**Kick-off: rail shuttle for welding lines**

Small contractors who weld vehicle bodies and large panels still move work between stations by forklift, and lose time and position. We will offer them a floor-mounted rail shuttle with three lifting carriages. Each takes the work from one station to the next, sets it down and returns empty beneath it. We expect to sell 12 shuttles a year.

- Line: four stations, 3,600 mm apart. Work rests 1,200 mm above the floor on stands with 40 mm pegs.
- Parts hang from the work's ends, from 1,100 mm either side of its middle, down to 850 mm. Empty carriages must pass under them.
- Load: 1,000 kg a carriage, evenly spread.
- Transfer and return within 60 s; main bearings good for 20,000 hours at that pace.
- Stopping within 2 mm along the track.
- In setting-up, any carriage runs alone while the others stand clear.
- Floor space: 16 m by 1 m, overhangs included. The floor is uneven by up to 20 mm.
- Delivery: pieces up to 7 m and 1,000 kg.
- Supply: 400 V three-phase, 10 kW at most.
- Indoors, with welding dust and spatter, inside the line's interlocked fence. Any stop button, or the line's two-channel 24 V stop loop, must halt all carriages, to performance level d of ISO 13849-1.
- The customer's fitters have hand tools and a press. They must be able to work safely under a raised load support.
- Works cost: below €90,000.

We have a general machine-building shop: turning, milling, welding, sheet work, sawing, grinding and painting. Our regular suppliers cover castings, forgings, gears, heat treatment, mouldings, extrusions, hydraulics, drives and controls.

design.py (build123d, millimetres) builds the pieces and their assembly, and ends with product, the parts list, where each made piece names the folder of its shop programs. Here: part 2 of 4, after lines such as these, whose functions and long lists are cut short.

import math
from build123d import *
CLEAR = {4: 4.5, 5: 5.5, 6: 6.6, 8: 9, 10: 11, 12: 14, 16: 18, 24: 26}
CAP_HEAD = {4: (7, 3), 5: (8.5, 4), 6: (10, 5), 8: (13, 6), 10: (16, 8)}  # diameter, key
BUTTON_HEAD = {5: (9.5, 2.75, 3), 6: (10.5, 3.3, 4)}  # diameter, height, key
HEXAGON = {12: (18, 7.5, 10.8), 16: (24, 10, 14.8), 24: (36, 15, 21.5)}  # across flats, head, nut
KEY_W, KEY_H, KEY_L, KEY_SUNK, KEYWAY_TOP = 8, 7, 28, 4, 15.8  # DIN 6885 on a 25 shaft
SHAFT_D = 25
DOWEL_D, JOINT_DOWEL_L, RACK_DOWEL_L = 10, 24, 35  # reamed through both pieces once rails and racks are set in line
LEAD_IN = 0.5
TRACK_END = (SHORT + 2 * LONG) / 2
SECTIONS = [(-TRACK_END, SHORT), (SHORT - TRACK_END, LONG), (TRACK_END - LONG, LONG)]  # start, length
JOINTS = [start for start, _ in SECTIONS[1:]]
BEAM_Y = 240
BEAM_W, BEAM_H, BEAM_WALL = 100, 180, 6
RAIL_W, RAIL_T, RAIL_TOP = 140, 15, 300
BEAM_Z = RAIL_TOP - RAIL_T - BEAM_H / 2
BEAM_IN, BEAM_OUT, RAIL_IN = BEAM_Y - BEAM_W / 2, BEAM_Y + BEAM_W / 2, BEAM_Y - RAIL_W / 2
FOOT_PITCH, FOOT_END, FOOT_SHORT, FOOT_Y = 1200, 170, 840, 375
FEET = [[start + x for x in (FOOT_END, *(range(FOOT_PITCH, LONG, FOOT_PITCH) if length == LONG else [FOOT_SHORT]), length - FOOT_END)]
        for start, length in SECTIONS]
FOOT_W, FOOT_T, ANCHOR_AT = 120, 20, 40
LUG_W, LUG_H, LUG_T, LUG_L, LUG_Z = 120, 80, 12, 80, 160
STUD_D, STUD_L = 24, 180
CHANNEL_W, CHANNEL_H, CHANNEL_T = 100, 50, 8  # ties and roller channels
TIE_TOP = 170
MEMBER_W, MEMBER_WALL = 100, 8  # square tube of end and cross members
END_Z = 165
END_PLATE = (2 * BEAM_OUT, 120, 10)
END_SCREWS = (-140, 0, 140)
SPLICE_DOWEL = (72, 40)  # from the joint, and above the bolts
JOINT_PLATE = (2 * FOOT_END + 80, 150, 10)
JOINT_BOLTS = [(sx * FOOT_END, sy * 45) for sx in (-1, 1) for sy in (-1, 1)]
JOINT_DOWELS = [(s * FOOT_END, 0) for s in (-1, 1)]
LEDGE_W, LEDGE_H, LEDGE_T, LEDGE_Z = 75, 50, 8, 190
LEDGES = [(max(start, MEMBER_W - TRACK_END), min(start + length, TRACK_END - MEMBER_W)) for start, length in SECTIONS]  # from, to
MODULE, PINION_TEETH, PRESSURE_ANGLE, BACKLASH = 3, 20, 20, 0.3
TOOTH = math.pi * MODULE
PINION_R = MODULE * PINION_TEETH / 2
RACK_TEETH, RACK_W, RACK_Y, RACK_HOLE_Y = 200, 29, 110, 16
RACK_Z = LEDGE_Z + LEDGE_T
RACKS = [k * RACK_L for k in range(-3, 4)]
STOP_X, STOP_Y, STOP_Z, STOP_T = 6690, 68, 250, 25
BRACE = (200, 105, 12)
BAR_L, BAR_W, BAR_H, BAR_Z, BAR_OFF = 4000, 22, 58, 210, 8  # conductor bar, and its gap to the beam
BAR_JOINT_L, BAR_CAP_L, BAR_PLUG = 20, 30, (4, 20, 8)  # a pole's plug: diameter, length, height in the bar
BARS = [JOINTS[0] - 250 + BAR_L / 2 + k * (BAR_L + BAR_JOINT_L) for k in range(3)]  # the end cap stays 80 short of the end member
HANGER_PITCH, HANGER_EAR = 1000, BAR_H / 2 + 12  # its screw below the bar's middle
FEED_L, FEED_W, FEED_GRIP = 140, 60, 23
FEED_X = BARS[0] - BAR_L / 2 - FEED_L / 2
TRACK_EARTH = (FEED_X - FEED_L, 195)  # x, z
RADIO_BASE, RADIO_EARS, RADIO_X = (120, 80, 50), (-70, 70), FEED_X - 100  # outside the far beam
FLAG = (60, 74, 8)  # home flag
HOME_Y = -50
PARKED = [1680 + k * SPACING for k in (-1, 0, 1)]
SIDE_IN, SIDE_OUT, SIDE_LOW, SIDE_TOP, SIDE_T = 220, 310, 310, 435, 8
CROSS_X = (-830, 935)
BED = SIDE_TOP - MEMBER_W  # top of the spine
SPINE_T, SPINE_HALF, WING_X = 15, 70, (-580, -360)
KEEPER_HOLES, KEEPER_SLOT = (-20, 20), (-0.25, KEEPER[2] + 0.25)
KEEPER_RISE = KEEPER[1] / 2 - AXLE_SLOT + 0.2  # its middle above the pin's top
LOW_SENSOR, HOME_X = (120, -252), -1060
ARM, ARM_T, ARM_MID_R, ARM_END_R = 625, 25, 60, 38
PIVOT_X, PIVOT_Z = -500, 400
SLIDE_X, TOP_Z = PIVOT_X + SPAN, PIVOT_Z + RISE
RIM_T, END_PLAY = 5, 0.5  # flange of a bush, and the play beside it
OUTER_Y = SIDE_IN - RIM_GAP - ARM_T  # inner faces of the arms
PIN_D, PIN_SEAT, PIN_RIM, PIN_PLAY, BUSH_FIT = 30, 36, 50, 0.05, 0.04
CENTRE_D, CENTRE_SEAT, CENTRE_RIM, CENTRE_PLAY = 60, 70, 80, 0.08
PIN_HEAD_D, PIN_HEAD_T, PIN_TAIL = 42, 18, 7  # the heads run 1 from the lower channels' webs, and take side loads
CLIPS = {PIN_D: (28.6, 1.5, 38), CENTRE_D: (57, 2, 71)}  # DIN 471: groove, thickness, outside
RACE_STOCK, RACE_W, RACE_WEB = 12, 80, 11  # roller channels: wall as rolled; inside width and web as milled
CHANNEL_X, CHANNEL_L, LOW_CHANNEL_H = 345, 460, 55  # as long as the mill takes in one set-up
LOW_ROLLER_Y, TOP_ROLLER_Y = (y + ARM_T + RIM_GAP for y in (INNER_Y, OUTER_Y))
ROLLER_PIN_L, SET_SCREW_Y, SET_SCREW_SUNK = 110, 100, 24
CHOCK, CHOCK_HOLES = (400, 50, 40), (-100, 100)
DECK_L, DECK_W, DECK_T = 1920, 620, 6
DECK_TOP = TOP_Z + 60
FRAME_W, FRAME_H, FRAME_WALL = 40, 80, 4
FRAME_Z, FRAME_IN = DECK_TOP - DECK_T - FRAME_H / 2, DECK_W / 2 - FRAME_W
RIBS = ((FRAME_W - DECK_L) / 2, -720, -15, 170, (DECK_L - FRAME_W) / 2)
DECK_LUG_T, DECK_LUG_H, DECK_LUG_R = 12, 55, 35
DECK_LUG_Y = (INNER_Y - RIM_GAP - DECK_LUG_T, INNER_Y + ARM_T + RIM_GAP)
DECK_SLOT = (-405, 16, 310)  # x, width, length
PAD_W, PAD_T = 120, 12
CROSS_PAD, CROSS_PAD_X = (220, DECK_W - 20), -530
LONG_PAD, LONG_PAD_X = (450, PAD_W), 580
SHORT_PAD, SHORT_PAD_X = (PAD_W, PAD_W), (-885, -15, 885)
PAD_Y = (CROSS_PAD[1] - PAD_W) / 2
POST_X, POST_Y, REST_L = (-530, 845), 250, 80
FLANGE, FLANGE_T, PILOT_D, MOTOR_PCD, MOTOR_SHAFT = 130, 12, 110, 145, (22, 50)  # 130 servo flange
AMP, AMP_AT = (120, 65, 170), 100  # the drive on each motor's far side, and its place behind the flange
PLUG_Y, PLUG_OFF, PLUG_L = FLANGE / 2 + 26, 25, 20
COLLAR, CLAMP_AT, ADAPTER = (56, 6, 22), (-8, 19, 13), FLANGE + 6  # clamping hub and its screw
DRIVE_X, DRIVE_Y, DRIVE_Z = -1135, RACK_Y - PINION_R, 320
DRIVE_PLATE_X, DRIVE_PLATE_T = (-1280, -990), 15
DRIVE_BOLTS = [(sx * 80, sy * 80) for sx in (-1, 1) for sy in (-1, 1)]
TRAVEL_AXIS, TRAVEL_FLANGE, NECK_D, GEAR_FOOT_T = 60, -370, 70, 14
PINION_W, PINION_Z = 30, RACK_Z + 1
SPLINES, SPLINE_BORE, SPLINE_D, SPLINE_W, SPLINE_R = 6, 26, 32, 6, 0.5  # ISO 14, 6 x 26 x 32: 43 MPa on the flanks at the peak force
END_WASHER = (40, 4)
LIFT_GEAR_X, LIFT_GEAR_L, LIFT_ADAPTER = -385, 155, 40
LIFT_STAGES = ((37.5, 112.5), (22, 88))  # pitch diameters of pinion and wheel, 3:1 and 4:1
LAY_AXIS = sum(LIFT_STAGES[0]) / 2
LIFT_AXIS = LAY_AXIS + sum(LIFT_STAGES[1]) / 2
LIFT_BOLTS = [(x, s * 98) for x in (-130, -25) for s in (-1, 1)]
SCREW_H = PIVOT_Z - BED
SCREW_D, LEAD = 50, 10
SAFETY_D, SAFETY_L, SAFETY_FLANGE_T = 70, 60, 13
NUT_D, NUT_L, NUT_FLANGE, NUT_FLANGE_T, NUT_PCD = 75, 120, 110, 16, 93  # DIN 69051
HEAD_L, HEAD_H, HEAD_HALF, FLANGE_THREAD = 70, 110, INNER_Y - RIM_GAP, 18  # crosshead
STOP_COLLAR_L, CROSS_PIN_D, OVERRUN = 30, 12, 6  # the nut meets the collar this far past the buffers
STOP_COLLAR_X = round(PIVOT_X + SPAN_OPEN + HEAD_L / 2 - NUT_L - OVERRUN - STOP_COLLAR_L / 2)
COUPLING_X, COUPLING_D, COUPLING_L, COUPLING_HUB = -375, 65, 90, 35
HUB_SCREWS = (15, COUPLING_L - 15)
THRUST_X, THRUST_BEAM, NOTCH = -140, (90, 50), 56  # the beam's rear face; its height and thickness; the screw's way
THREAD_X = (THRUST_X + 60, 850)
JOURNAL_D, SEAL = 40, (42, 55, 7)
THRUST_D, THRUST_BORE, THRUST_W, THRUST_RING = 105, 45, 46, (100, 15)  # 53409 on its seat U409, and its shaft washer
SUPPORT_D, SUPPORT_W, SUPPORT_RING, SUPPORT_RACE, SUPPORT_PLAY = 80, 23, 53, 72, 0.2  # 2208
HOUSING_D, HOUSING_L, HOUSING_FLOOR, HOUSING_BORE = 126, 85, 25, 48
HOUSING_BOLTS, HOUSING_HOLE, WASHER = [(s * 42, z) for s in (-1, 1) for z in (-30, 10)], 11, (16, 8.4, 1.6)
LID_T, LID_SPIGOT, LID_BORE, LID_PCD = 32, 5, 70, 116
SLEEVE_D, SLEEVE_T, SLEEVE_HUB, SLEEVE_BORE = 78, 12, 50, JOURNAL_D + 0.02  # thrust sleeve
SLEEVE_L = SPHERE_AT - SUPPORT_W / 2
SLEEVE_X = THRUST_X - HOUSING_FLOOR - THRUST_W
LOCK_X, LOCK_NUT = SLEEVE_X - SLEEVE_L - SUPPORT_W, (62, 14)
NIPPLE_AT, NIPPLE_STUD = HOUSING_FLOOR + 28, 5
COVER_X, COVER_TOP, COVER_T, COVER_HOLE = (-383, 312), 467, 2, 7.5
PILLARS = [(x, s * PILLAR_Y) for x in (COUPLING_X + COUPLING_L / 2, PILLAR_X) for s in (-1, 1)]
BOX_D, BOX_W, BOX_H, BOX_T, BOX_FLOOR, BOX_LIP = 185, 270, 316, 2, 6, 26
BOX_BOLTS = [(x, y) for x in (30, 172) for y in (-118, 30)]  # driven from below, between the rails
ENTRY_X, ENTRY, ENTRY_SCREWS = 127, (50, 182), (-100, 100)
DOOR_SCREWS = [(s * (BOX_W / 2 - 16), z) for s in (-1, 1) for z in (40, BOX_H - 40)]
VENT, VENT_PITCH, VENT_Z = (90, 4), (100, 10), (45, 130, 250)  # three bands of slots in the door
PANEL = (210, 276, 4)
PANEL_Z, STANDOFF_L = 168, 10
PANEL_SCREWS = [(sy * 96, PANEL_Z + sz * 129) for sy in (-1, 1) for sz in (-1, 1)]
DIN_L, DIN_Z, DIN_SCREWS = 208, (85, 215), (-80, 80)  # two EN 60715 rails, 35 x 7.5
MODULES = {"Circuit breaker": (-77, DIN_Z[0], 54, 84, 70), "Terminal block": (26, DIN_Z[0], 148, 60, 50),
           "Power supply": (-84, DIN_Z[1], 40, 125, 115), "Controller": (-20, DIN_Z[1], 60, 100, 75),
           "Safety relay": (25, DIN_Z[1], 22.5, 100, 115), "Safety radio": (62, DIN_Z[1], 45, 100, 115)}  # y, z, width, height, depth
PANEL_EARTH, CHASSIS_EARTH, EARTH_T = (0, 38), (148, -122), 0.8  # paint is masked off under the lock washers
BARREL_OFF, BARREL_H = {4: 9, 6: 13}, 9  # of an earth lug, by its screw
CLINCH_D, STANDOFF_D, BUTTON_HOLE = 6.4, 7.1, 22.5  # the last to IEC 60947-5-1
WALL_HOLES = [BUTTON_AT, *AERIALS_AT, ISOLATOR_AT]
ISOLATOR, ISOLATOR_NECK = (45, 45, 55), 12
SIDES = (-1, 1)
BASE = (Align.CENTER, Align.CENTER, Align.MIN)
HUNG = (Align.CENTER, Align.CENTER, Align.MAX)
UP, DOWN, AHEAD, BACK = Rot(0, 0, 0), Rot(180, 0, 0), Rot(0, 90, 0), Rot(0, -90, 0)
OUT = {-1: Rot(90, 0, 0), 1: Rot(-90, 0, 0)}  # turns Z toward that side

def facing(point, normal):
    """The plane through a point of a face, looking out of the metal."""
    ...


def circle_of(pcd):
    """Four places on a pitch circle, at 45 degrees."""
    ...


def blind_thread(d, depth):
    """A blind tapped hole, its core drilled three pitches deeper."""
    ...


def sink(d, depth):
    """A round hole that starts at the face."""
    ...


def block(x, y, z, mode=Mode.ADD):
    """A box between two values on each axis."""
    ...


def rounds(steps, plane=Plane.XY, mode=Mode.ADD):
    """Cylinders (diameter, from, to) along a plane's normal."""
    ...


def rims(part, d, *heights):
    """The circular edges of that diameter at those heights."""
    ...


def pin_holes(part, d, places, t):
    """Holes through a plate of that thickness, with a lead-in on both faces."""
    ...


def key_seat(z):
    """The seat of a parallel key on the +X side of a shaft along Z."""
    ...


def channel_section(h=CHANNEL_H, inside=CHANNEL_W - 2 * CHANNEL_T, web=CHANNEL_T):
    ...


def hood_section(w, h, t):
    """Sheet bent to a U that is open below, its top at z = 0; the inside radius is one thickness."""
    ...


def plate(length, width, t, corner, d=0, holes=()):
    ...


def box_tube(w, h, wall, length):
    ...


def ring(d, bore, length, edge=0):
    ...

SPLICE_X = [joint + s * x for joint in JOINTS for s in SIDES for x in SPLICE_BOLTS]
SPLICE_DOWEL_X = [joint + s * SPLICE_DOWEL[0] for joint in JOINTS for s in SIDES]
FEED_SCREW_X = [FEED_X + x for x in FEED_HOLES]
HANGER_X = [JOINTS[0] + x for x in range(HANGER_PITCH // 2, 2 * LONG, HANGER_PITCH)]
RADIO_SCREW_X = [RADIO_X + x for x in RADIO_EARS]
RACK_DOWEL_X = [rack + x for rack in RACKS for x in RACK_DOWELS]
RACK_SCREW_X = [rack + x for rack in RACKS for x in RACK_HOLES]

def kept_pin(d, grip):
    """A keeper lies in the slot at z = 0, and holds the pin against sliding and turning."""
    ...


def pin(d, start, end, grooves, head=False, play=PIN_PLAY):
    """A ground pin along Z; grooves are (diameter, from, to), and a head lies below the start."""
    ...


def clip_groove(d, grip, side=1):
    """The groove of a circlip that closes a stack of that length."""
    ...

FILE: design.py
CENTRE_GRIP, TOP_GRIP = (y + ARM_T + RIM_T for y in (OUTER_Y, TOP_ROLLER_Y))
ROLLER_PIN_Y = LOW_ROLLER_Y + ARM_T + END_PLAY
SET_GROOVE = (PIN_D - 4, *[ROLLER_PIN_Y - SET_SCREW_Y + s * 4.5 for s in SIDES])


def make_foot_pin():
    return kept_pin(PIN_D - PIN_PLAY, SIDE_OUT - OUTER_Y + 2)


def make_deck_pin():
    return kept_pin(PIN_D - PIN_PLAY, DECK_LUG_Y[1] + DECK_LUG_T - DECK_LUG_Y[0] + 2)


def make_roller_pin():
    """A set screw in the crosshead bears in its groove."""
    return pin(PIN_D, 0, ROLLER_PIN_L, [SET_GROOVE], head=True)


def make_centre_shaft():
    return pin(CENTRE_D, -CENTRE_GRIP - PIN_TAIL, CENTRE_GRIP + PIN_TAIL, [clip_groove(CENTRE_D, CENTRE_GRIP, s) for s in SIDES], play=CENTRE_PLAY)


def make_top_axle():
    return pin(PIN_D, -TOP_GRIP - PIN_TAIL, TOP_GRIP + PIN_TAIL, [clip_groove(PIN_D, TOP_GRIP, s) for s in SIDES])


def circlip(d):
    root, t, outside = CLIPS[d]
    with BuildPart() as p:
        with BuildSketch():
            Circle(outside / 2)
            with Locations((outside / 2 - 1, 0)):
                RectangleRounded(7, 16, 2)
                Rectangle(20, 3, mode=Mode.SUBTRACT)
                with Locations((0, -4.5), (0, 4.5)):
                    Circle(1.25, mode=Mode.SUBTRACT)
            Circle(root / 2, mode=Mode.SUBTRACT)
        extrude(amount=t)
    return p.part


def roller_channel(h, threads=()):
    """A heavy rolled channel; both flanges and the web are milled inside, square and free of root radii."""
    with BuildPart() as p:
        extrude(channel_section(h, RACE_W, RACE_WEB), CHANNEL_L / 2, both=True)
        if threads:
            with Locations(*threads):
                Hole(4)
    return p.part


def make_lower_channel():
    """Welded to its side beam along both heels, below only as far as the guide block. It is tapped for the service chock, either way up."""
    middle = CROSS_X[1] - MEMBER_W / 2 - CHOCK[0] / 2 - CHANNEL_X - CHANNEL_L / 2
    return roller_channel(LOW_CHANNEL_H, [(middle + x, s * (RACE_W - CHOCK[1]) / 2) for x in CHOCK_HOLES for s in SIDES])


# ================================================================ deck pieces
def make_upper_channel():
    return roller_channel(CHANNEL_H)


def make_rest_bracket():
    with BuildPart() as p:
        extrude(channel_section(), REST_L / 2, both=True)
    return p.part


def make_deck_side():
    return box_tube(FRAME_W, FRAME_H, FRAME_WALL, DECK_L - 2 * FRAME_WALL)


def make_deck_rib():
    return box_tube(FRAME_W, FRAME_H, FRAME_WALL, 2 * FRAME_IN)


def make_tube_cap():
    return plate(FRAME_H, FRAME_W, FRAME_WALL, 2 * FRAME_WALL)


def make_deck_plate():
    with BuildPart() as p:
        with BuildSketch():
            RectangleRounded(DECK_L - 10, DECK_W - 10, 8)
            with Locations((DECK_SLOT[0], 0)):
                SlotOverall(DECK_SLOT[2], DECK_SLOT[1], rotation=90, mode=Mode.SUBTRACT)
        extrude(amount=DECK_T)
    return p.part


def make_deck_lug():
    """Spans two ribs under the deck plate; the origin is the pin."""
    back, front = RIBS[1] + FRAME_W / 2 - PIVOT_X, RIBS[2] - FRAME_W / 2 - PIVOT_X
    top = DECK_TOP - DECK_T - TOP_Z
    with BuildPart() as p:
        with BuildSketch():
            Polygon((back, top), (back, top - DECK_LUG_H), (-DECK_LUG_R, -DECK_LUG_R), (DECK_LUG_R, -DECK_LUG_R),
                    (front, top - DECK_LUG_H), (front, top), align=None)
        extrude(amount=DECK_LUG_T)
        pin_holes(p, PIN_D, [(0, 0)], DECK_LUG_T)
        with Locations(*[(x, PIN_D / 2 + KEEPER_RISE) for x in KEEPER_HOLES]):
            Hole(4)
    return p.part


def make_cross_pad():
    """The pads are tapped M10 for the customer's fixtures."""
    return plate(*CROSS_PAD, PAD_T, 5, 10, [(sx * 70, sy * PAD_Y) for sx in SIDES for sy in SIDES])


def make_long_pad():
    return plate(*LONG_PAD, PAD_T, 5, 10, [(x, 0) for x in (-160, 0, 160)])


def make_short_pad():
    return plate(*SHORT_PAD, PAD_T, 5, 10, [(s * 35, 0) for s in SIDES])


# ================================================================ drive pieces
def motor(length, resistor=False):
    """Servo motor behind its flange face: stator, brake and encoder cap, with its finned drive and the plugs on the far side."""
    with BuildPart() as p:
        with BuildSketch():
            RectangleRounded(FLANGE, FLANGE, 8)
        extrude(amount=-(length - 45))
        with Locations(*[(sx * FLANGE / 2, sy * FLANGE / 2, -FLANGE_T) for sx in SIDES for sy in SIDES]):
            Box(46, 46, length, align=HUNG, mode=Mode.SUBTRACT)
        with BuildSketch(Plane.XY.offset(45 - length)):
            RectangleRounded(FLANGE - 10, FLANGE - 10, 50)
        extrude(amount=-45)
        chamfer(p.edges().group_by(Axis.Z)[0], 4)
        rounds([(PILOT_D, 0, 4)])
        block((-40, 40), (0, FLANGE / 2 + 2), (-AMP_AT - 120, -AMP_AT))
        with Locations((0, FLANGE / 2 + 2 + AMP[1] / 2, -AMP_AT)):
            Box(*AMP, align=HUNG)
            with Locations((0, AMP[1] / 2)):
                with GridLocations(14, 1, 8, 1):
                    Box(8, 24, AMP[2], align=HUNG, mode=Mode.SUBTRACT)
        for s in SIDES:
            rounds([(26, -AMP_AT, PLUG_L - AMP_AT)], Plane((s * PLUG_OFF, PLUG_Y, 0)))
        if resistor:
            rounds([(20, -PLUG_L, 0)], Plane((0, PLUG_Y, -AMP_AT - AMP[2])))
        with Locations(*circle_of(MOTOR_PCD)):
            sink(CLEAR[8], FLANGE_T)
        rounds([(MOTOR_SHAFT[0] + 0.1, 29.9 - length, 4), (77, 109.9 - length, -29.9)], mode=Mode.SUBTRACT)
    return p.part


def rotor(length):
    with BuildPart() as p:
        rounds([(MOTOR_SHAFT[0], 30 - length, MOTOR_SHAFT[1]), (76, 110 - length, -30)])
        chamfer(rims(p, *MOTOR_SHAFT), 1)
    return p.part


def motor_seat(plane):
    """The square flange of a gear unit's motor adapter, with its pilot, four M8 threads and the way to the clamping screw."""
    with BuildSketch(plane) as square:
        RectangleRounded(ADAPTER, ADAPTER, 10)
    extrude(square.sketch, -20)
    with Locations(plane):
        sink(PILOT_D + 0.05, 6)
        with Locations(*circle_of(MOTOR_PCD)):
            sink(8, 20)
    with Locations(plane.origin + (CLAMP_AT[2], CLAMP_AT[1], ADAPTER / 2)):
        sink(12, ADAPTER / 2)


def room_for(steps, plane):
    """The room in a gear housing for one of its shafts."""
    rounds([(d + 0.1, start - 0.1, end + 0.1) for d, start, end in steps], plane, Mode.SUBTRACT)


PINION_SEAT = PINION_Z + PINION_W - DRIVE_Z
TRAVEL_OUTPUT = [(40, PINION_SEAT, 118), (110, TRAVEL_AXIS + 19, TRAVEL_AXIS + 36)]
TRAVEL_INPUT = [COLLAR, (36, 6, -TRAVEL_FLANGE - 22), (50, 70, 110)]
LIFT_OUTPUT = [(35, 15 - LIFT_GEAR_L, COUPLING_X - LIFT_GEAR_X), (LIFT_STAGES[0][1] - 1, -65, -25)]
LIFT_LAYSHAFT = [(20, 15 - LIFT_GEAR_L, -10), (LIFT_STAGES[0][0] - 1, -67, -23), (LIFT_STAGES[1][1] - 1, -115, -90)]
LIFT_INPUT = [COLLAR, (36, 6, 56), (46, 56, 70), (LIFT_STAGES[1][0] - 1, 70, 108)]


def make_travel_gearbox():
    """Right-angle gear unit on its flange, the output neck below; the origin is on the output's axis."""
    inlet = facing((TRAVEL_FLANGE, 0, TRAVEL_AXIS), (1, 0, 0))
    with BuildPart() as p:
        block((-140, 100), (-70, 70), (0, 130))
        fillet(p.edges().filter_by(Axis.Z), 25)
        fillet(p.edges().group_by(Axis.Z)[-1], 10)
        with BuildSketch():
            RectangleRounded(190, 190, 14)
        extrude(amount=GEAR_FOOT_T)
        rounds([(100, 130, 138), (NECK_D - 0.03, -DRIVE_PLATE_T, 0), (NECK_D - 2, PINION_SEAT + 10, 0)])
        rounds([(128, 20, 120), (104, 120, 205), (118, 205, 240)], inlet)
        motor_seat(facing(inlet.origin, (-1, 0, 0)))
        with Locations(*[(x, y, GEAR_FOOT_T) for x, y in DRIVE_BOLTS]):
            sink(CLEAR[10], GEAR_FOOT_T)
        room_for(TRAVEL_OUTPUT, Plane.XY)
        room_for(TRAVEL_INPUT, inlet)
    return p.part


def make_lift_gearbox():
    """Two-stage parallel-shaft unit on feet, the motor above the output; the origin is the output's face."""
    inlet = facing((-LIFT_GEAR_L - LIFT_ADAPTER, 0, LIFT_AXIS), (1, 0, 0))
    with BuildPart() as p:
        block((-LIFT_GEAR_L, 0), (-80, 80), (-SCREW_H, LIFT_AXIS + 72))
        fillet(p.edges().filter_by(Axis.X).group_by(Axis.Z)[-1], 55)
        block((-LIFT_GEAR_L, 0), (-115, 115), (-SCREW_H, GEAR_FOOT_T - SCREW_H))
        with BuildSketch(Plane.YZ.offset(-LIFT_GEAR_L / 2)):
            Polygon((-115, GEAR_FOOT_T - SCREW_H), (115, GEAR_FOOT_T - SCREW_H), (80, 90), (-80, 90), align=None)
        extrude(amount=6, both=True)
        rounds([(120, 20, LIFT_ADAPTER)], inlet)
        rounds([(80, 0, 6)], facing((0, 0, LIFT_AXIS), (1, 0, 0)))
        motor_seat(facing(inlet.origin, (-1, 0, 0)))
        with Locations(*[(x, y, GEAR_FOOT_T - SCREW_H) for x, y in LIFT_BOLTS]):
            sink(12, GEAR_FOOT_T)  # the play lines the coupling up
        room_for(LIFT_OUTPUT, Plane.YZ)
        room_for(LIFT_LAYSHAFT, facing((0, 0, LAY_AXIS), (1, 0, 0)))
        room_for(LIFT_INPUT, inlet)
    return p.part


def input_shaft(steps):
    """Its clamping hub takes the motor's shaft."""
    with BuildPart() as p:
        rounds(steps)
        rounds([(MOTOR_SHAFT[0], 0, MOTOR_SHAFT[1] + 2)], mode=Mode.SUBTRACT)
        block((-1, 1), (0, COLLAR[0]), (0, MOTOR_SHAFT[1]), Mode.SUBTRACT)
        rounds([(11, 0, 30), (CLEAR[6], CLAMP_AT[0], 0), (6, -40, 0)], facing(CLAMP_AT, (-1, 0, 0)), Mode.SUBTRACT)
    return p.part


def make_adapter_plug():
    with BuildPart() as p:
        rounds([(12, -6, 0), (14, 0, 1)])
    return p.part


def splines(plane, across):
    with BuildSketch(plane) as section:
        for k in range(SPLINES // 2):
            RectangleRounded(across, SPLINE_W, SPLINE_R, rotation=360 * k / SPLINES)
    return section.sketch


def make_travel_output():
    end = PINION_SEAT - PINION_W + 0.5
    with BuildPart() as p:
        rounds([*TRAVEL_OUTPUT, (SPLINE_BORE, end, PINION_SEAT)])
        extrude(splines(Plane.XY.offset(end), SPLINE_D - 0.6), PINION_SEAT - end)
        rounds([(8, end, end + 20)], mode=Mode.SUBTRACT)
    return p.part


def make_lift_output():
    hub = COUPLING_X - LIFT_GEAR_X
    with BuildPart() as p:
        rounds([*LIFT_OUTPUT, (SHAFT_D, hub, hub + COUPLING_HUB)])
        key_seat(hub + COUPLING_HUB / 2)
    return p.part


def make_lift_layshaft():
    with BuildPart() as p:
        rounds(LIFT_LAYSHAFT)
    return p.part


def make_key():
    """Drawn as it lies in the seat of a shaft along Z."""
    with BuildPart() as p:
        with BuildSketch(Plane.YZ.offset(SHAFT_D / 2 - KEY_SUNK)):
            SlotOverall(KEY_L, KEY_W, rotation=90)
        extrude(amount=KEY_H)
    return p.part


def make_pinion():
    alpha = math.radians(PRESSURE_ANGLE)
    base, root, tip = PINION_R * math.cos(alpha), PINION_R - 1.25 * MODULE, PINION_R + MODULE

    def flank(r, tooth, side):
        roll = math.acos(min(base / r, 1))
        half = (TOOTH / 2 - BACKLASH) / (2 * PINION_R) + math.tan(alpha) - alpha - math.tan(roll) + roll
        turn = 2 * math.pi * tooth / PINION_TEETH + side * half
        return r * math.cos(turn), r * math.sin(turn)

    with BuildPart() as p:
        with BuildSketch() as outline:
            with BuildLine():
                for k in range(PINION_TEETH):
                    for s in SIDES:
                        Line(flank(root, k, s), flank(base, k, s))
                        Spline(*[flank(base + (tip - base) * (i / 5) ** 1.5, k, s) for i in range(6)])
                    RadiusArc(flank(tip, k, -1), flank(tip, k, 1), -tip)
                    RadiusArc(flank(root, k, 1), flank(root, k + 1, -1), -root)
            make_face()
            fillet([v for v in outline.vertices() if math.hypot(v.X, v.Y) < root + 0.01], 0.45 * MODULE)
        extrude(amount=PINION_W, dir=(0, 0, 1))
        pin_holes(p, SPLINE_BORE, [(0, 0)], PINION_W)
        extrude(splines(Plane.XY, SPLINE_D), PINION_W, mode=Mode.SUBTRACT)
    return p.part


def make_end_washer():
    return ring(END_WASHER[0], CLEAR[8], END_WASHER[1])


def make_coupling():
    """Jaw coupling: two keyed hubs and the spider between them."""
    with BuildPart() as p:
        rounds([(COUPLING_D, 0, COUPLING_HUB + 7), (COUPLING_D - 4, 0, COUPLING_L), (COUPLING_D, COUPLING_L - COUPLING_HUB - 7, COUPLING_L)])
        for hub in ((0, COUPLING_HUB + 1), (COUPLING_L - COUPLING_HUB - 1, COUPLING_L)):
            rounds([(SHAFT_D, *hub)], mode=Mode.SUBTRACT)
            block((0, KEYWAY_TOP), (-KEY_W / 2, KEY_W / 2), hub, Mode.SUBTRACT)
        with Locations(*[facing((-COUPLING_D / 2, 0, z), (-1, 0, 0)) for z in HUB_SCREWS]):
            sink(8, COUPLING_D / 2)
    return p.part


SCREW_END = COUPLING_X + COUPLING_L - COUPLING_HUB
JOURNAL_X = (LOCK_X - LOCK_NUT[1] - 4, SLEEVE_X + SLEEVE_T)


def make_ball_screw():
    """Bought with its end machined and its cross hole drilled; Z is the carriage's X."""
    with BuildPart() as p:
        rounds([(SHAFT_D, SCREW_END, JOURNAL_X[0]), (JOURNAL_D, *JOURNAL_X), (SEAL[0], JOURNAL_X[1], THREAD_X[0]), (SCREW_D, *THREAD_X)])
        rounds([(CROSS_PIN_D, -SCREW_D, SCREW_D)], facing((0, 0, STOP_COLLAR_X), (1, 0, 0)), Mode.SUBTRACT)
        chamfer(rims(p, SHAFT_D, SCREW_END) + rims(p, JOURNAL_D, JOURNAL_X[0]) + rims(p, SCREW_D, *THREAD_X), 1)
        fillet(rims(p, SHAFT_D, JOURNAL_X[0]) + rims(p, SEAL[0], THREAD_X[0]), 2.5)
        key_seat(SCREW_END + COUPLING_HUB / 2)
    return p.part


def make_stop_collar():
    """Stalls a drive that overruns its upper limit, before the rollers can leave their channels."""
    with BuildPart() as p:
        Cylinder(SAFETY_D / 2, STOP_COLLAR_L)
        Hole(SCREW_D / 2 + 0.05)
        rounds([(CROSS_PIN_D, -SAFETY_D, SAFETY_D)], Plane.YZ, Mode.SUBTRACT)
    return p.part


def make_ball_nut():
    """Of its eight flange holes only the four that are used are drawn"""
    with BuildPart() as p:
        rounds([(NUT_D - PIN_PLAY, -NUT_L, 0), (NUT_FLANGE, 0, NUT_FLANGE_T)])
        Hole(SCREW_D / 2 + 0.05)
        with Locations(*circle_of(NUT_PCD)):
            Hole(CLEAR[10] / 2)
        with Locations(facing((-NUT_FLANGE / 2, 0, NUT_FLANGE_T / 2), (-1, 0, 0))):
            sink(6, NIPPLE_STUD + 3)
    return p.part


def make_safety_nut():
    """Bolted ahead of the ball nut's flange, on the side toward which the load drives it; its solid thread runs 0.5 clear in the ball track.

    If the balls are lost, that thread takes the load, with 22 MPa on six turns at 49 kN, and the deck sinks 2. The thread is left off
    """
    with BuildPart() as p:
        rounds([(NUT_FLANGE, 0, SAFETY_FLANGE_T), (SAFETY_D, 0, SAFETY_L)])
        Hole(SCREW_D / 2 + 0.5)
        with Locations(*circle_of(NUT_PCD)):
            Hole(CLEAR[10] / 2)
    return p.part


def make_grease_nipple():
    with BuildPart() as p:
        with BuildSketch():
            RegularPolygon(3.5, 6, major_radius=False)
        extrude(amount=3)
        rounds([(6, -NIPPLE_STUD, 0), (4.5, 3, 6), (6.5, 6, 10)])
        chamfer(rims(p, 6.5, 10), 1.5)
    return p.part


PIN_SOCKET = ROLLER_PIN_L - (LOW_ROLLER_Y + ARM_T - HEAD_HALF) + 3


def make_crosshead():
    """Holds the ball nut, and rocks on the two roller pins, so that the nut follows the screw's tilt."""
    with BuildPart() as p:
        Box(HEAD_H, 2 * HEAD_HALF, HEAD_L)
        Hole(NUT_D / 2)
        chamfer(rims(p, NUT_D, HEAD_L / 2), 1)
        with Locations(*[(x, y, HEAD_L / 2) for x, y in circle_of(NUT_PCD)]):
            blind_thread(10, FLANGE_THREAD)
        with Locations(*[facing((0, s * HEAD_HALF, 0), (0, s, 0)) for s in SIDES]):
            CounterSinkHole(PIN_D / 2, PIN_D / 2 + 1, PIN_SOCKET, 90)
        with Locations(*[facing((-HEAD_H / 2, s * SET_SCREW_Y, 0), (-1, 0, 0)) for s in SIDES]):
            CounterBoreHole(4, 5, SET_SCREW_SUNK, HEAD_H / 2)
    return p.part


def make_thrust_housing():
    """The thrust presses its floor on the thrust beam, so that its screws only keep it in place. Y is up."""
    with BuildPart() as p:
        Cylinder(HOUSING_D / 2, HOUSING_L, align=BASE)
        Hole(HOUSING_BORE / 2)
        rounds([(SEAL[1], 0, SEAL[2] + 1), (THRUST_D, HOUSING_FLOOR, HOUSING_L)], mode=Mode.SUBTRACT)
        chamfer(rims(p, HOUSING_D, 0, HOUSING_L) + rims(p, THRUST_D, HOUSING_L) + rims(p, SEAL[1], 0), LEAD_IN)
        with Locations(*[facing((x, y, 0), (0, 0, -1)) for x, y in HOUSING_BOLTS]):
            blind_thread(8, 16)
        with Locations(*[(x, y, HOUSING_L) for x, y in circle_of(LID_PCD)]):
            blind_thread(5, 10)
        with Locations(facing((0, HOUSING_D / 2, NIPPLE_AT), (0, 1, 0))):
            sink(6, HOUSING_D / 2)
    return p.part


SUPPORT_SEAT = THRUST_X - HOUSING_L - LOCK_X + SUPPORT_PLAY


def make_thrust_lid():
    """Piloted in the housing, it carries the support bearing; its lip keeps the thrust bearing shut when the deck rests."""
    with BuildPart() as p:
        rounds([(THRUST_D - PIN_PLAY, -LID_SPIGOT, 0), (HOUSING_D, 0, LID_T)])
        Hole(LID_BORE / 2)
        rounds([(SUPPORT_D, -LID_SPIGOT, SUPPORT_SEAT)], mode=Mode.SUBTRACT)
        chamfer(rims(p, THRUST_D - PIN_PLAY, -LID_SPIGOT) + rims(p, SUPPORT_D, -LID_SPIGOT) + rims(p, HOUSING_D, LID_T), LEAD_IN)
        with Locations(*circle_of(LID_PCD)):
            Hole(CLEAR[5] / 2)
    return p.part


def make_thrust_sleeve():
    """Centres and backs the thrust bearing's shaft washer; the lock nut clamps it and the support bearing on the screw's shoulder."""
    with BuildPart() as p:
        rounds([(SLEEVE_HUB, -SLEEVE_L, 0), (SLEEVE_D, -SLEEVE_T, 0), (THRUST_BORE, 0, SLEEVE_T)])
        Hole(SLEEVE_BORE / 2)
        chamfer(rims(p, THRUST_BORE, SLEEVE_T), LEAD_IN)
    return p.part


def make_thrust_bearing_outer():
    """Seat washer, sphered housing washer and ball cage as one solid"""
    with BuildPart() as p:
        rounds([(THRUST_D, 0, 12.5), (THRUST_RING[0], 0, THRUST_W - THRUST_RING[1] - 0.05)])
        Hole(THRUST_BORE / 2 + 1)
    return p.part


def make_support_bearing_outer():
    with BuildPart() as p:
        Cylinder(SUPPORT_D / 2, SUPPORT_W)
        Sphere(SUPPORT_RACE / 2, mode=Mode.SUBTRACT)
    return p.part


def make_support_bearing_inner():
    """Inner ring and both rows of balls as one solid"""
    with BuildPart() as p:
        Cylinder(SUPPORT_D / 2, SUPPORT_W - 2)
        Sphere(SUPPORT_RACE / 2 - 0.02, mode=Mode.INTERSECT)
        Cylinder(SUPPORT_RING / 2, SUPPORT_W)
        Hole(JOURNAL_D / 2)
    return p.part


def make_lock_nut():
    """M40 x 1.5, with four slots for a hook spanner; its nose bears on the inner ring alone."""
    d, h = LOCK_NUT
    with BuildPart() as p:
        rounds([(SUPPORT_RING - 1, 0, 1), (d, 1, h)])
        Hole(JOURNAL_D / 2)
        with PolarLocations(d / 2, 4):
            Box(5, 6, h, align=BASE, mode=Mode.SUBTRACT)
    return p.part


COVER_W, COVER_H = 2 * (SPINE_HALF + COVER_T + 1), COVER_TOP + COVER_T - BED
COVER_HOLES = [*[(x - COVER_X[0], y, COVER_HOLE) for x, y in PILLARS], (THRUST_X - NIPPLE_AT - COVER_X[0], 0, 20)]  # x, y, diameter
COVER_NOTCH = (THRUST_X + THRUST_BEAM[1] / 2 - COVER_X[0], THRUST_BEAM[1] + 30, THRUST_BEAM[0] + 4)  # x, length, height


def make_screw_cover():
    with BuildPart() as p:
        extrude(hood_section(COVER_W, COVER_H, COVER_T), COVER_X[1] - COVER_X[0])
        for x, y, d in COVER_HOLES:
            with Locations((x, y)):
                sink(d, COVER_T)
        with Locations((COVER_NOTCH[0], 0, -COVER_H)):
            Box(COVER_NOTCH[1], COVER_W, COVER_NOTCH[2], align=BASE, mode=Mode.SUBTRACT)
    return p.part


# ================================================================ control box pieces
def make_box_shell():
    """Back, sides and two lips for the door, bent from one sheet."""
    with BuildPart() as p:
        with BuildSketch():
            with Locations((BOX_D / 2, 0)):
                RectangleRounded(BOX_D, BOX_W, 2 * BOX_T)
                RectangleRounded(BOX_D - 2 * BOX_T, BOX_W - 2 * BOX_T, BOX_T, mode=Mode.SUBTRACT)
            with Locations((BOX_D, 0)):
                Rectangle(4 * BOX_T, BOX_W - 2 * BOX_LIP, mode=Mode.SUBTRACT)
        extrude(amount=BOX_H)
        with Locations(*[facing((BOX_D, y, z), (1, 0, 0)) for y, z in DOOR_SCREWS]):
            sink(CLINCH_D, BOX_T)
        with Locations(*[facing((0, y, z), (-1, 0, 0)) for y, z in PANEL_SCREWS]):
            sink(STANDOFF_D, BOX_T)
        with Locations(*[facing((x, BOX_W / 2, z), (0, 1, 0)) for x, z in WALL_HOLES]):
            sink(BUTTON_HOLE, BOX_T)
    return p.part


def make_box_roof():
    return plate(BOX_D, BOX_W, BOX_T, 2 * BOX_T)


def make_box_floor():
    with BuildPart() as p:
        with BuildSketch():
            RectangleRounded(BOX_D, BOX_W, 2 * BOX_T, align=(Align.MIN, Align.CENTER))
            with Locations((ENTRY_X, 0)):
                RectangleRounded(*ENTRY, 4, mode=Mode.SUBTRACT)
        extrude(amount=BOX_FLOOR)
        with Locations(*BOX_BOLTS):
            Hole(3)
        with Locations(*[(ENTRY_X, y) for y in ENTRY_SCREWS]):
            Hole(CLEAR[5] / 2)
    return p.part


def make_box_door():
    with BuildPart() as p:
        with BuildSketch():
            RectangleRounded(BOX_W - 8, BOX_H - 4, 6)
            with Locations(*[(0, z - BOX_H / 2) for z in VENT_Z]):
                with GridLocations(*VENT_PITCH, 2, 3):
                    SlotOverall(*VENT, mode=Mode.SUBTRACT)
        extrude(amount=BOX_T)
        with Locations(*[(y, z - BOX_H / 2) for y, z in DOOR_SCREWS]):
            Hole(3.25)
    return p.part


def make_mounting_panel():
    with BuildPart() as p:
        with BuildSketch():
            RectangleRounded(*PANEL[:2], 3)
        extrude(amount=PANEL[2])
        with Locations(*[(y, z - PANEL_Z) for y, z in PANEL_SCREWS]):
            Hole(3)
        with Locations(*[(y, z - PANEL_Z) for y, z in (*RAIL_SCREWS, PANEL_EARTH)]):
            Hole(2)
    return p.part


RAIL_SCREWS = [(y, z) for z in DIN_Z for y in DIN_SCREWS]


def make_din_rail():
    with BuildPart() as p:
        with BuildSketch(Plane.YZ):
            Polygon((-13.5, 0), (13.5, 0), (13.5, 6.5), (17.5, 6.5), (17.5, 7.5), (12.5, 7.5), (12.5, 1), (-12.5, 1),
                    (-12.5, 7.5), (-17.5, 7.5), (-17.5, 6.5), (-13.5, 6.5), align=None)
        extrude(amount=DIN_L / 2, both=True)
        with Locations(*[(x, 0) for x in DIN_SCREWS]):
            Hole(CLEAR[4] / 2)
    return p.part


def rail_module(name):
    """A unit whose clip hooks behind the DIN rail's flanges."""
    w, h, depth = MODULES[name][2:]
    with BuildPart() as p:
        block((-w / 2, w / 2), (-h / 2, h / 2), (3, depth))
        chamfer(p.edges().filter_by(Axis.X).group_by(Axis.Z)[-1], 1)
        block((-w, w), (-17.5, 17.5), (6.5, 7.5), Mode.SUBTRACT)
        block((-w, w), (-16, 16), (0, 7.5), Mode.SUBTRACT)
    return p.part


ENTRIES = {"supply": (-10, -40, 11), "earth": (12, -80, 4), "travel control": (12, -28, 7), "travel power": (12, -14, 11), "lift control": (12, 5, 7),
           "lift power": (12, 23, 11), "low": (-10, 49, 5), "high": (-10, 61, 5), "home": (-10, 73, 5), "distance": (-10, -4, 5)}  # x, y, cable


def make_cable_entry():
    """Split entry frame; its grommets grip each cable."""
    with BuildPart() as p:
        with BuildSketch():
            RectangleRounded(ENTRY[0] + 10, ENTRY[1] + 32, 6)
        extrude(amount=10)
        for x, y, d in ENTRIES.values():
            with Locations((x, y)):
                Hole(d / 2 + 0.25)
        with Locations(*[(0, y) for y in ENTRY_SCREWS]):
            Hole(2.5)
    return p.part


def earth_lug(d):
    """Ring terminal, bent at a right angle."""
    with BuildPart() as p:
        with BuildSketch():
            with Locations((-BARREL_OFF[d] / 2, 0)):
                SlotCenterToCenter(BARREL_OFF[d], 2 * d)
        extrude(amount=EARTH_T)
        rounds([(d + 0.5, 0, BARREL_H)], Plane((-BARREL_OFF[d], 0, 0)))
        Hole(d / 2 + 0.15)
    return p.part


def make_cable_clip():
    """Adhesive base with its tie; cables run along X."""
    with BuildPart() as p:
        Box(25, 25, 2, align=BASE)
        Box(5, 24, 16, align=BASE)
        block((-3, 3), (-11, 11), (2, 15), Mode.SUBTRACT)
    return p.part


def make_stop_button():
    with BuildPart() as p:
        rounds([(22, -35, 0), (30, 0, 14), (40, 14, 28)])
        fillet(rims(p, 40, 28), 6)
    return p.part


def make_isolator():
    """Its neck passes the wall from inside, and the handle's collar screws onto it."""
    with BuildPart() as p:
        with Locations((0, 0, -BOX_T)):
            Box(*ISOLATOR, align=HUNG)
        rounds([(22, -BOX_T, ISOLATOR_NECK)])
    return p.part


def make_isolator_handle():
    """Collar and knob as one solid"""
    with BuildPart() as p:
        rounds([(48, 0, 16)])
        Box(10, 44, 30, align=BASE)
        fillet(p.edges().group_by(Axis.Z)[-1], 3)
        rounds([(22, 0, ISOLATOR_NECK + 2)], mode=Mode.SUBTRACT)
    return p.part


def make_antenna():
    with BuildPart() as p:
        rounds([(22, -12, 0), (46, 0, 16)])
        fillet(rims(p, 46, 16), 8)
    return p.part


# ================================================================ standard parts
def socket_key(key, top, depth):
    with BuildSketch(Plane.XY.offset(top)) as socket:
        RegularPolygon(key / 2, 6, major_radius=False)
    extrude(socket.sketch, -depth, mode=Mode.SUBTRACT)


def cap_screw(d, length):
    head, key = CAP_HEAD[d]
    with BuildPart() as p:
        rounds([(d, -length, 0), (head, 0, d)])
        socket_key(key, d, 0.55 * d)
    return p.part


def button_screw(d, length):
    head, h, key = BUTTON_HEAD[d]
    with BuildPart() as p:
        with BuildSketch(Plane.XZ):
            with BuildLine():
                Polyline((0.4 * d, h), (0, h), (0, -length), (d / 2, -length), (d / 2, 0), (head / 2, 0))
                RadiusArc((head / 2, 0), (0.4 * d, h), -0.6 * d - 0.4)
            make_face()
        revolve()
        socket_key(key, h, 0.6 * h)
    return p.part


def hex_bolt(d, length):
    with BuildPart() as p:
        with BuildSketch():
            RegularPolygon(HEXAGON[d][0] / 2, 6, major_radius=False)
        extrude(amount=HEXAGON[d][1])
        Cylinder(d / 2, length, align=HUNG)
    return p.part


def hex_nut(d, flats, h):
    with BuildPart() as p:
        with BuildSketch():
            RegularPolygon(flats / 2, 6, major_radius=False)
        extrude(amount=h)
        Hole(d / 2)
    return p.part

def make_clinch_nut():
    with BuildPart() as p:
        rounds([(CLINCH_D, -0.9, 0), (8.7, 0, 2)])
        Hole(2.5)
    return p.part


def dowel(length):
    with BuildPart() as p:
        Cylinder(DOWEL_D / 2, length, align=BASE)
        chamfer(p.edges().filter_by(GeomType.CIRCLE), DOWEL_D / 10)
    return p.part


def stud(d, length, key=0):
    with BuildPart() as p:
        Cylinder(d / 2, length, align=HUNG)
        chamfer(rims(p, d, -length), 0.6)
        if key:
            socket_key(key, 0, 6)
    return p.part


# ================================================================ places
def at(x, y, z, turn=UP):
    return Pos(x, y, z) * turn


UPRIGHT = Rot(90, 0, 0)  # a plate's Y turned up, its thickness toward the near side
ACROSS = Rot(0, 0, 90)
FRONTAL = Plane.YZ.location  # a plate's X across the track, its Y up, its thickness ahead
HALF_TURN = {1: UP, -1: Rot(0, 0, 180)}  # from the far side to either
REARWARD = HALF_TURN[-1] * FRONTAL
ALL_FEET = [(x, s) for feet in FEET for x in feet for s in SIDES]
JOINT_TIES = [joint + s * FOOT_END for joint in JOINTS for s in SIDES]
TIES = [x for feet in FEET for x in feet if x not in JOINT_TIES]
FLAGS = [max(x for x in TIES if x < parked + HOME_X) for parked in PARKED]
PARTS_OF_TRACK = ("Rear", "Middle", "Front")
NEAR_FAR = {-1: "near", 1: "far"}
BOND = ("Earth lock washer", "Earth lug", "Earth screw")
TRACK_BOND = [f"Track {name.lower()}" for name in BOND]

ON_TRACK = {
    **{f"{name} {NEAR_FAR[s]} beam": [at(start, s * BEAM_Y, BEAM_Z)] for name, (start, _) in zip(PARTS_OF_TRACK, SECTIONS) for s in SIDES},
    **{f"{name} ledge": [at(front, BEAM_IN, LEDGE_Z, HALF_TURN[-1])] for name, (_, front) in zip(PARTS_OF_TRACK, LEDGES)},
    "Short rail": [at(-TRACK_END, s * BEAM_Y, RAIL_TOP - RAIL_T / 2) for s in SIDES],
    "Long rail": [at(x, s * BEAM_Y, RAIL_TOP - RAIL_T / 2) for x in JOINTS for s in SIDES],
    "Tie": [at(x, 0, TIE_TOP, ACROSS * DOWN) for x in TIES],
    "Joint tie": [at(x, 0, TIE_TOP, ACROSS * DOWN) for x in JOINT_TIES],
    "End member": [at(s * (TRACK_END - MEMBER_W / 2), 0, END_Z, Rot(0, 0, s * 90)) for s in SIDES],
    "End plate": [at(s * TRACK_END, 0, END_Z, HALF_TURN[s] * FRONTAL) for s in SIDES],
    "End plate screw": [at(s * (TRACK_END + END_PLATE[2]), y, END_Z, Rot(0, s * 90, 0)) for s in SIDES for y in END_SCREWS],
    "Splice plate": [at(x, s * (BEAM_OUT - BEAM_WALL), BEAM_Z, HALF_TURN[s] * UPRIGHT) for x in JOINTS for s in SIDES],
    "Splice bolt": [at(x, s * BEAM_OUT, BEAM_Z, OUT[s]) for x in SPLICE_X for s in SIDES],
    "Splice dowel": [at(x, s * BEAM_OUT, BEAM_Z + SPLICE_DOWEL[1], OUT[-s]) for x in SPLICE_DOWEL_X for s in SIDES],
    "Joint plate": [at(x, 0, TIE_TOP) for x in JOINTS],
    "Joint bolt": [at(joint + x, y, TIE_TOP + JOINT_PLATE[2]) for joint in JOINTS for x, y in JOINT_BOLTS],
    "Joint nut": [at(joint + x, y, TIE_TOP - CHANNEL_T, DOWN) for joint in JOINTS for x, y in JOINT_BOLTS],
    "Joint dowel": [at(joint + x, y, TIE_TOP + JOINT_PLATE[2], DOWN) for joint in JOINTS for x, y in JOINT_DOWELS],
    "Foot lug": [at(x, s * BEAM_OUT, LUG_Z, HALF_TURN[s]) for x, s in ALL_FEET],
    "Foot plate": [at(x, s * FOOT_Y, 0) for x, s in ALL_FEET],
    "Foot boss": [at(x, s * FOOT_Y, FOOT_T) for x, s in ALL_FEET],
    "Levelling stud": [at(x, s * FOOT_Y, FOOT_T + STUD_L) for x, s in ALL_FEET],
    "Levelling nut": [at(x, s * FOOT_Y, LUG_Z - HEXAGON[STUD_D][2]) for x, s in ALL_FEET],
    "Top nut": [at(x, s * FOOT_Y, LUG_Z + LUG_T) for x, s in ALL_FEET],
    "End stop": [at(s * (STOP_X + STOP_T / 2) - STOP_T / 2, STOP_Y, STOP_Z, FRONTAL) for s in SIDES],
    "Stop brace": [at(s * (STOP_X + STOP_T), STOP_Y + s * BRACE[2] / 2, TIE_TOP, HALF_TURN[s] * UPRIGHT) for s in SIDES],
    "End buffer": [at(s * STOP_X, STOP_Y, STOP_Z, Rot(0, -s * 90, 0)) for s in SIDES],
    "Home flag": [at(x, HOME_Y + FLAG[2] / 2, TIE_TOP + FLAG[1] / 2, UPRIGHT) for x in FLAGS],
    "Rack": [at(x, RACK_Y, RACK_Z) for x in RACKS],
    "Rack screw": [at(x, RACK_Y + RACK_HOLE_Y, RACK_Z + RACK_W - 9) for x in RACK_SCREW_X],
    "Rack dowel": [at(x, RACK_Y + RACK_HOLE_Y, LEDGE_Z) for x in RACK_DOWEL_X],
    "Conductor bar": [at(x, BAR_OFF - BEAM_IN, BAR_Z, OUT[1]) for x in BARS],
    "Bar connector": [at(x + (BAR_L + BAR_JOINT_L) / 2, BAR_OFF - BEAM_IN, BAR_Z, OUT[1]) for x in BARS[:-1]],
    "Bar end cap": [at(BARS[-1] + BAR_L / 2, BAR_OFF - BEAM_IN, BAR_Z, OUT[1])],
    "Bar hanger": [at(x, -BEAM_IN, BAR_Z, OUT[1]) for x in HANGER_X],
    "Hanger screw": [at(x, BAR_OFF / 2 - BEAM_IN, BAR_Z - HANGER_EAR, OUT[1]) for x in HANGER_X],
    "Feed box": [at(FEED_X, BAR_OFF - BEAM_IN, BAR_Z, OUT[1])],
    "Conductor screw": [at(x, FEED_GRIP - BEAM_IN, BAR_Z, OUT[1]) for x in FEED_SCREW_X],
    "Safety radio base": [at(RADIO_X, BEAM_OUT, BEAM_Z, OUT[1])],
    "Radio base screw": [at(x, BEAM_OUT + BAR_OFF / 2, BEAM_Z, OUT[1]) for x in RADIO_SCREW_X],
    **{name: [at(TRACK_EARTH[0], i * EARTH_T - BEAM_IN, TRACK_EARTH[1], OUT[1] * HALF_TURN[-1])] for i, name in enumerate(TRACK_BOND)},
}


def pair(x, y, z):
    """A place on each side, Z pointing outward from y."""
    return [at(x, s * y, z, OUT[s]) for s in SIDES]


def inward(x, y, z):
    """A place on each side, Z pointing inward from y."""
    return [at(x, s * y, z, OUT[-s]) for s in SIDES]
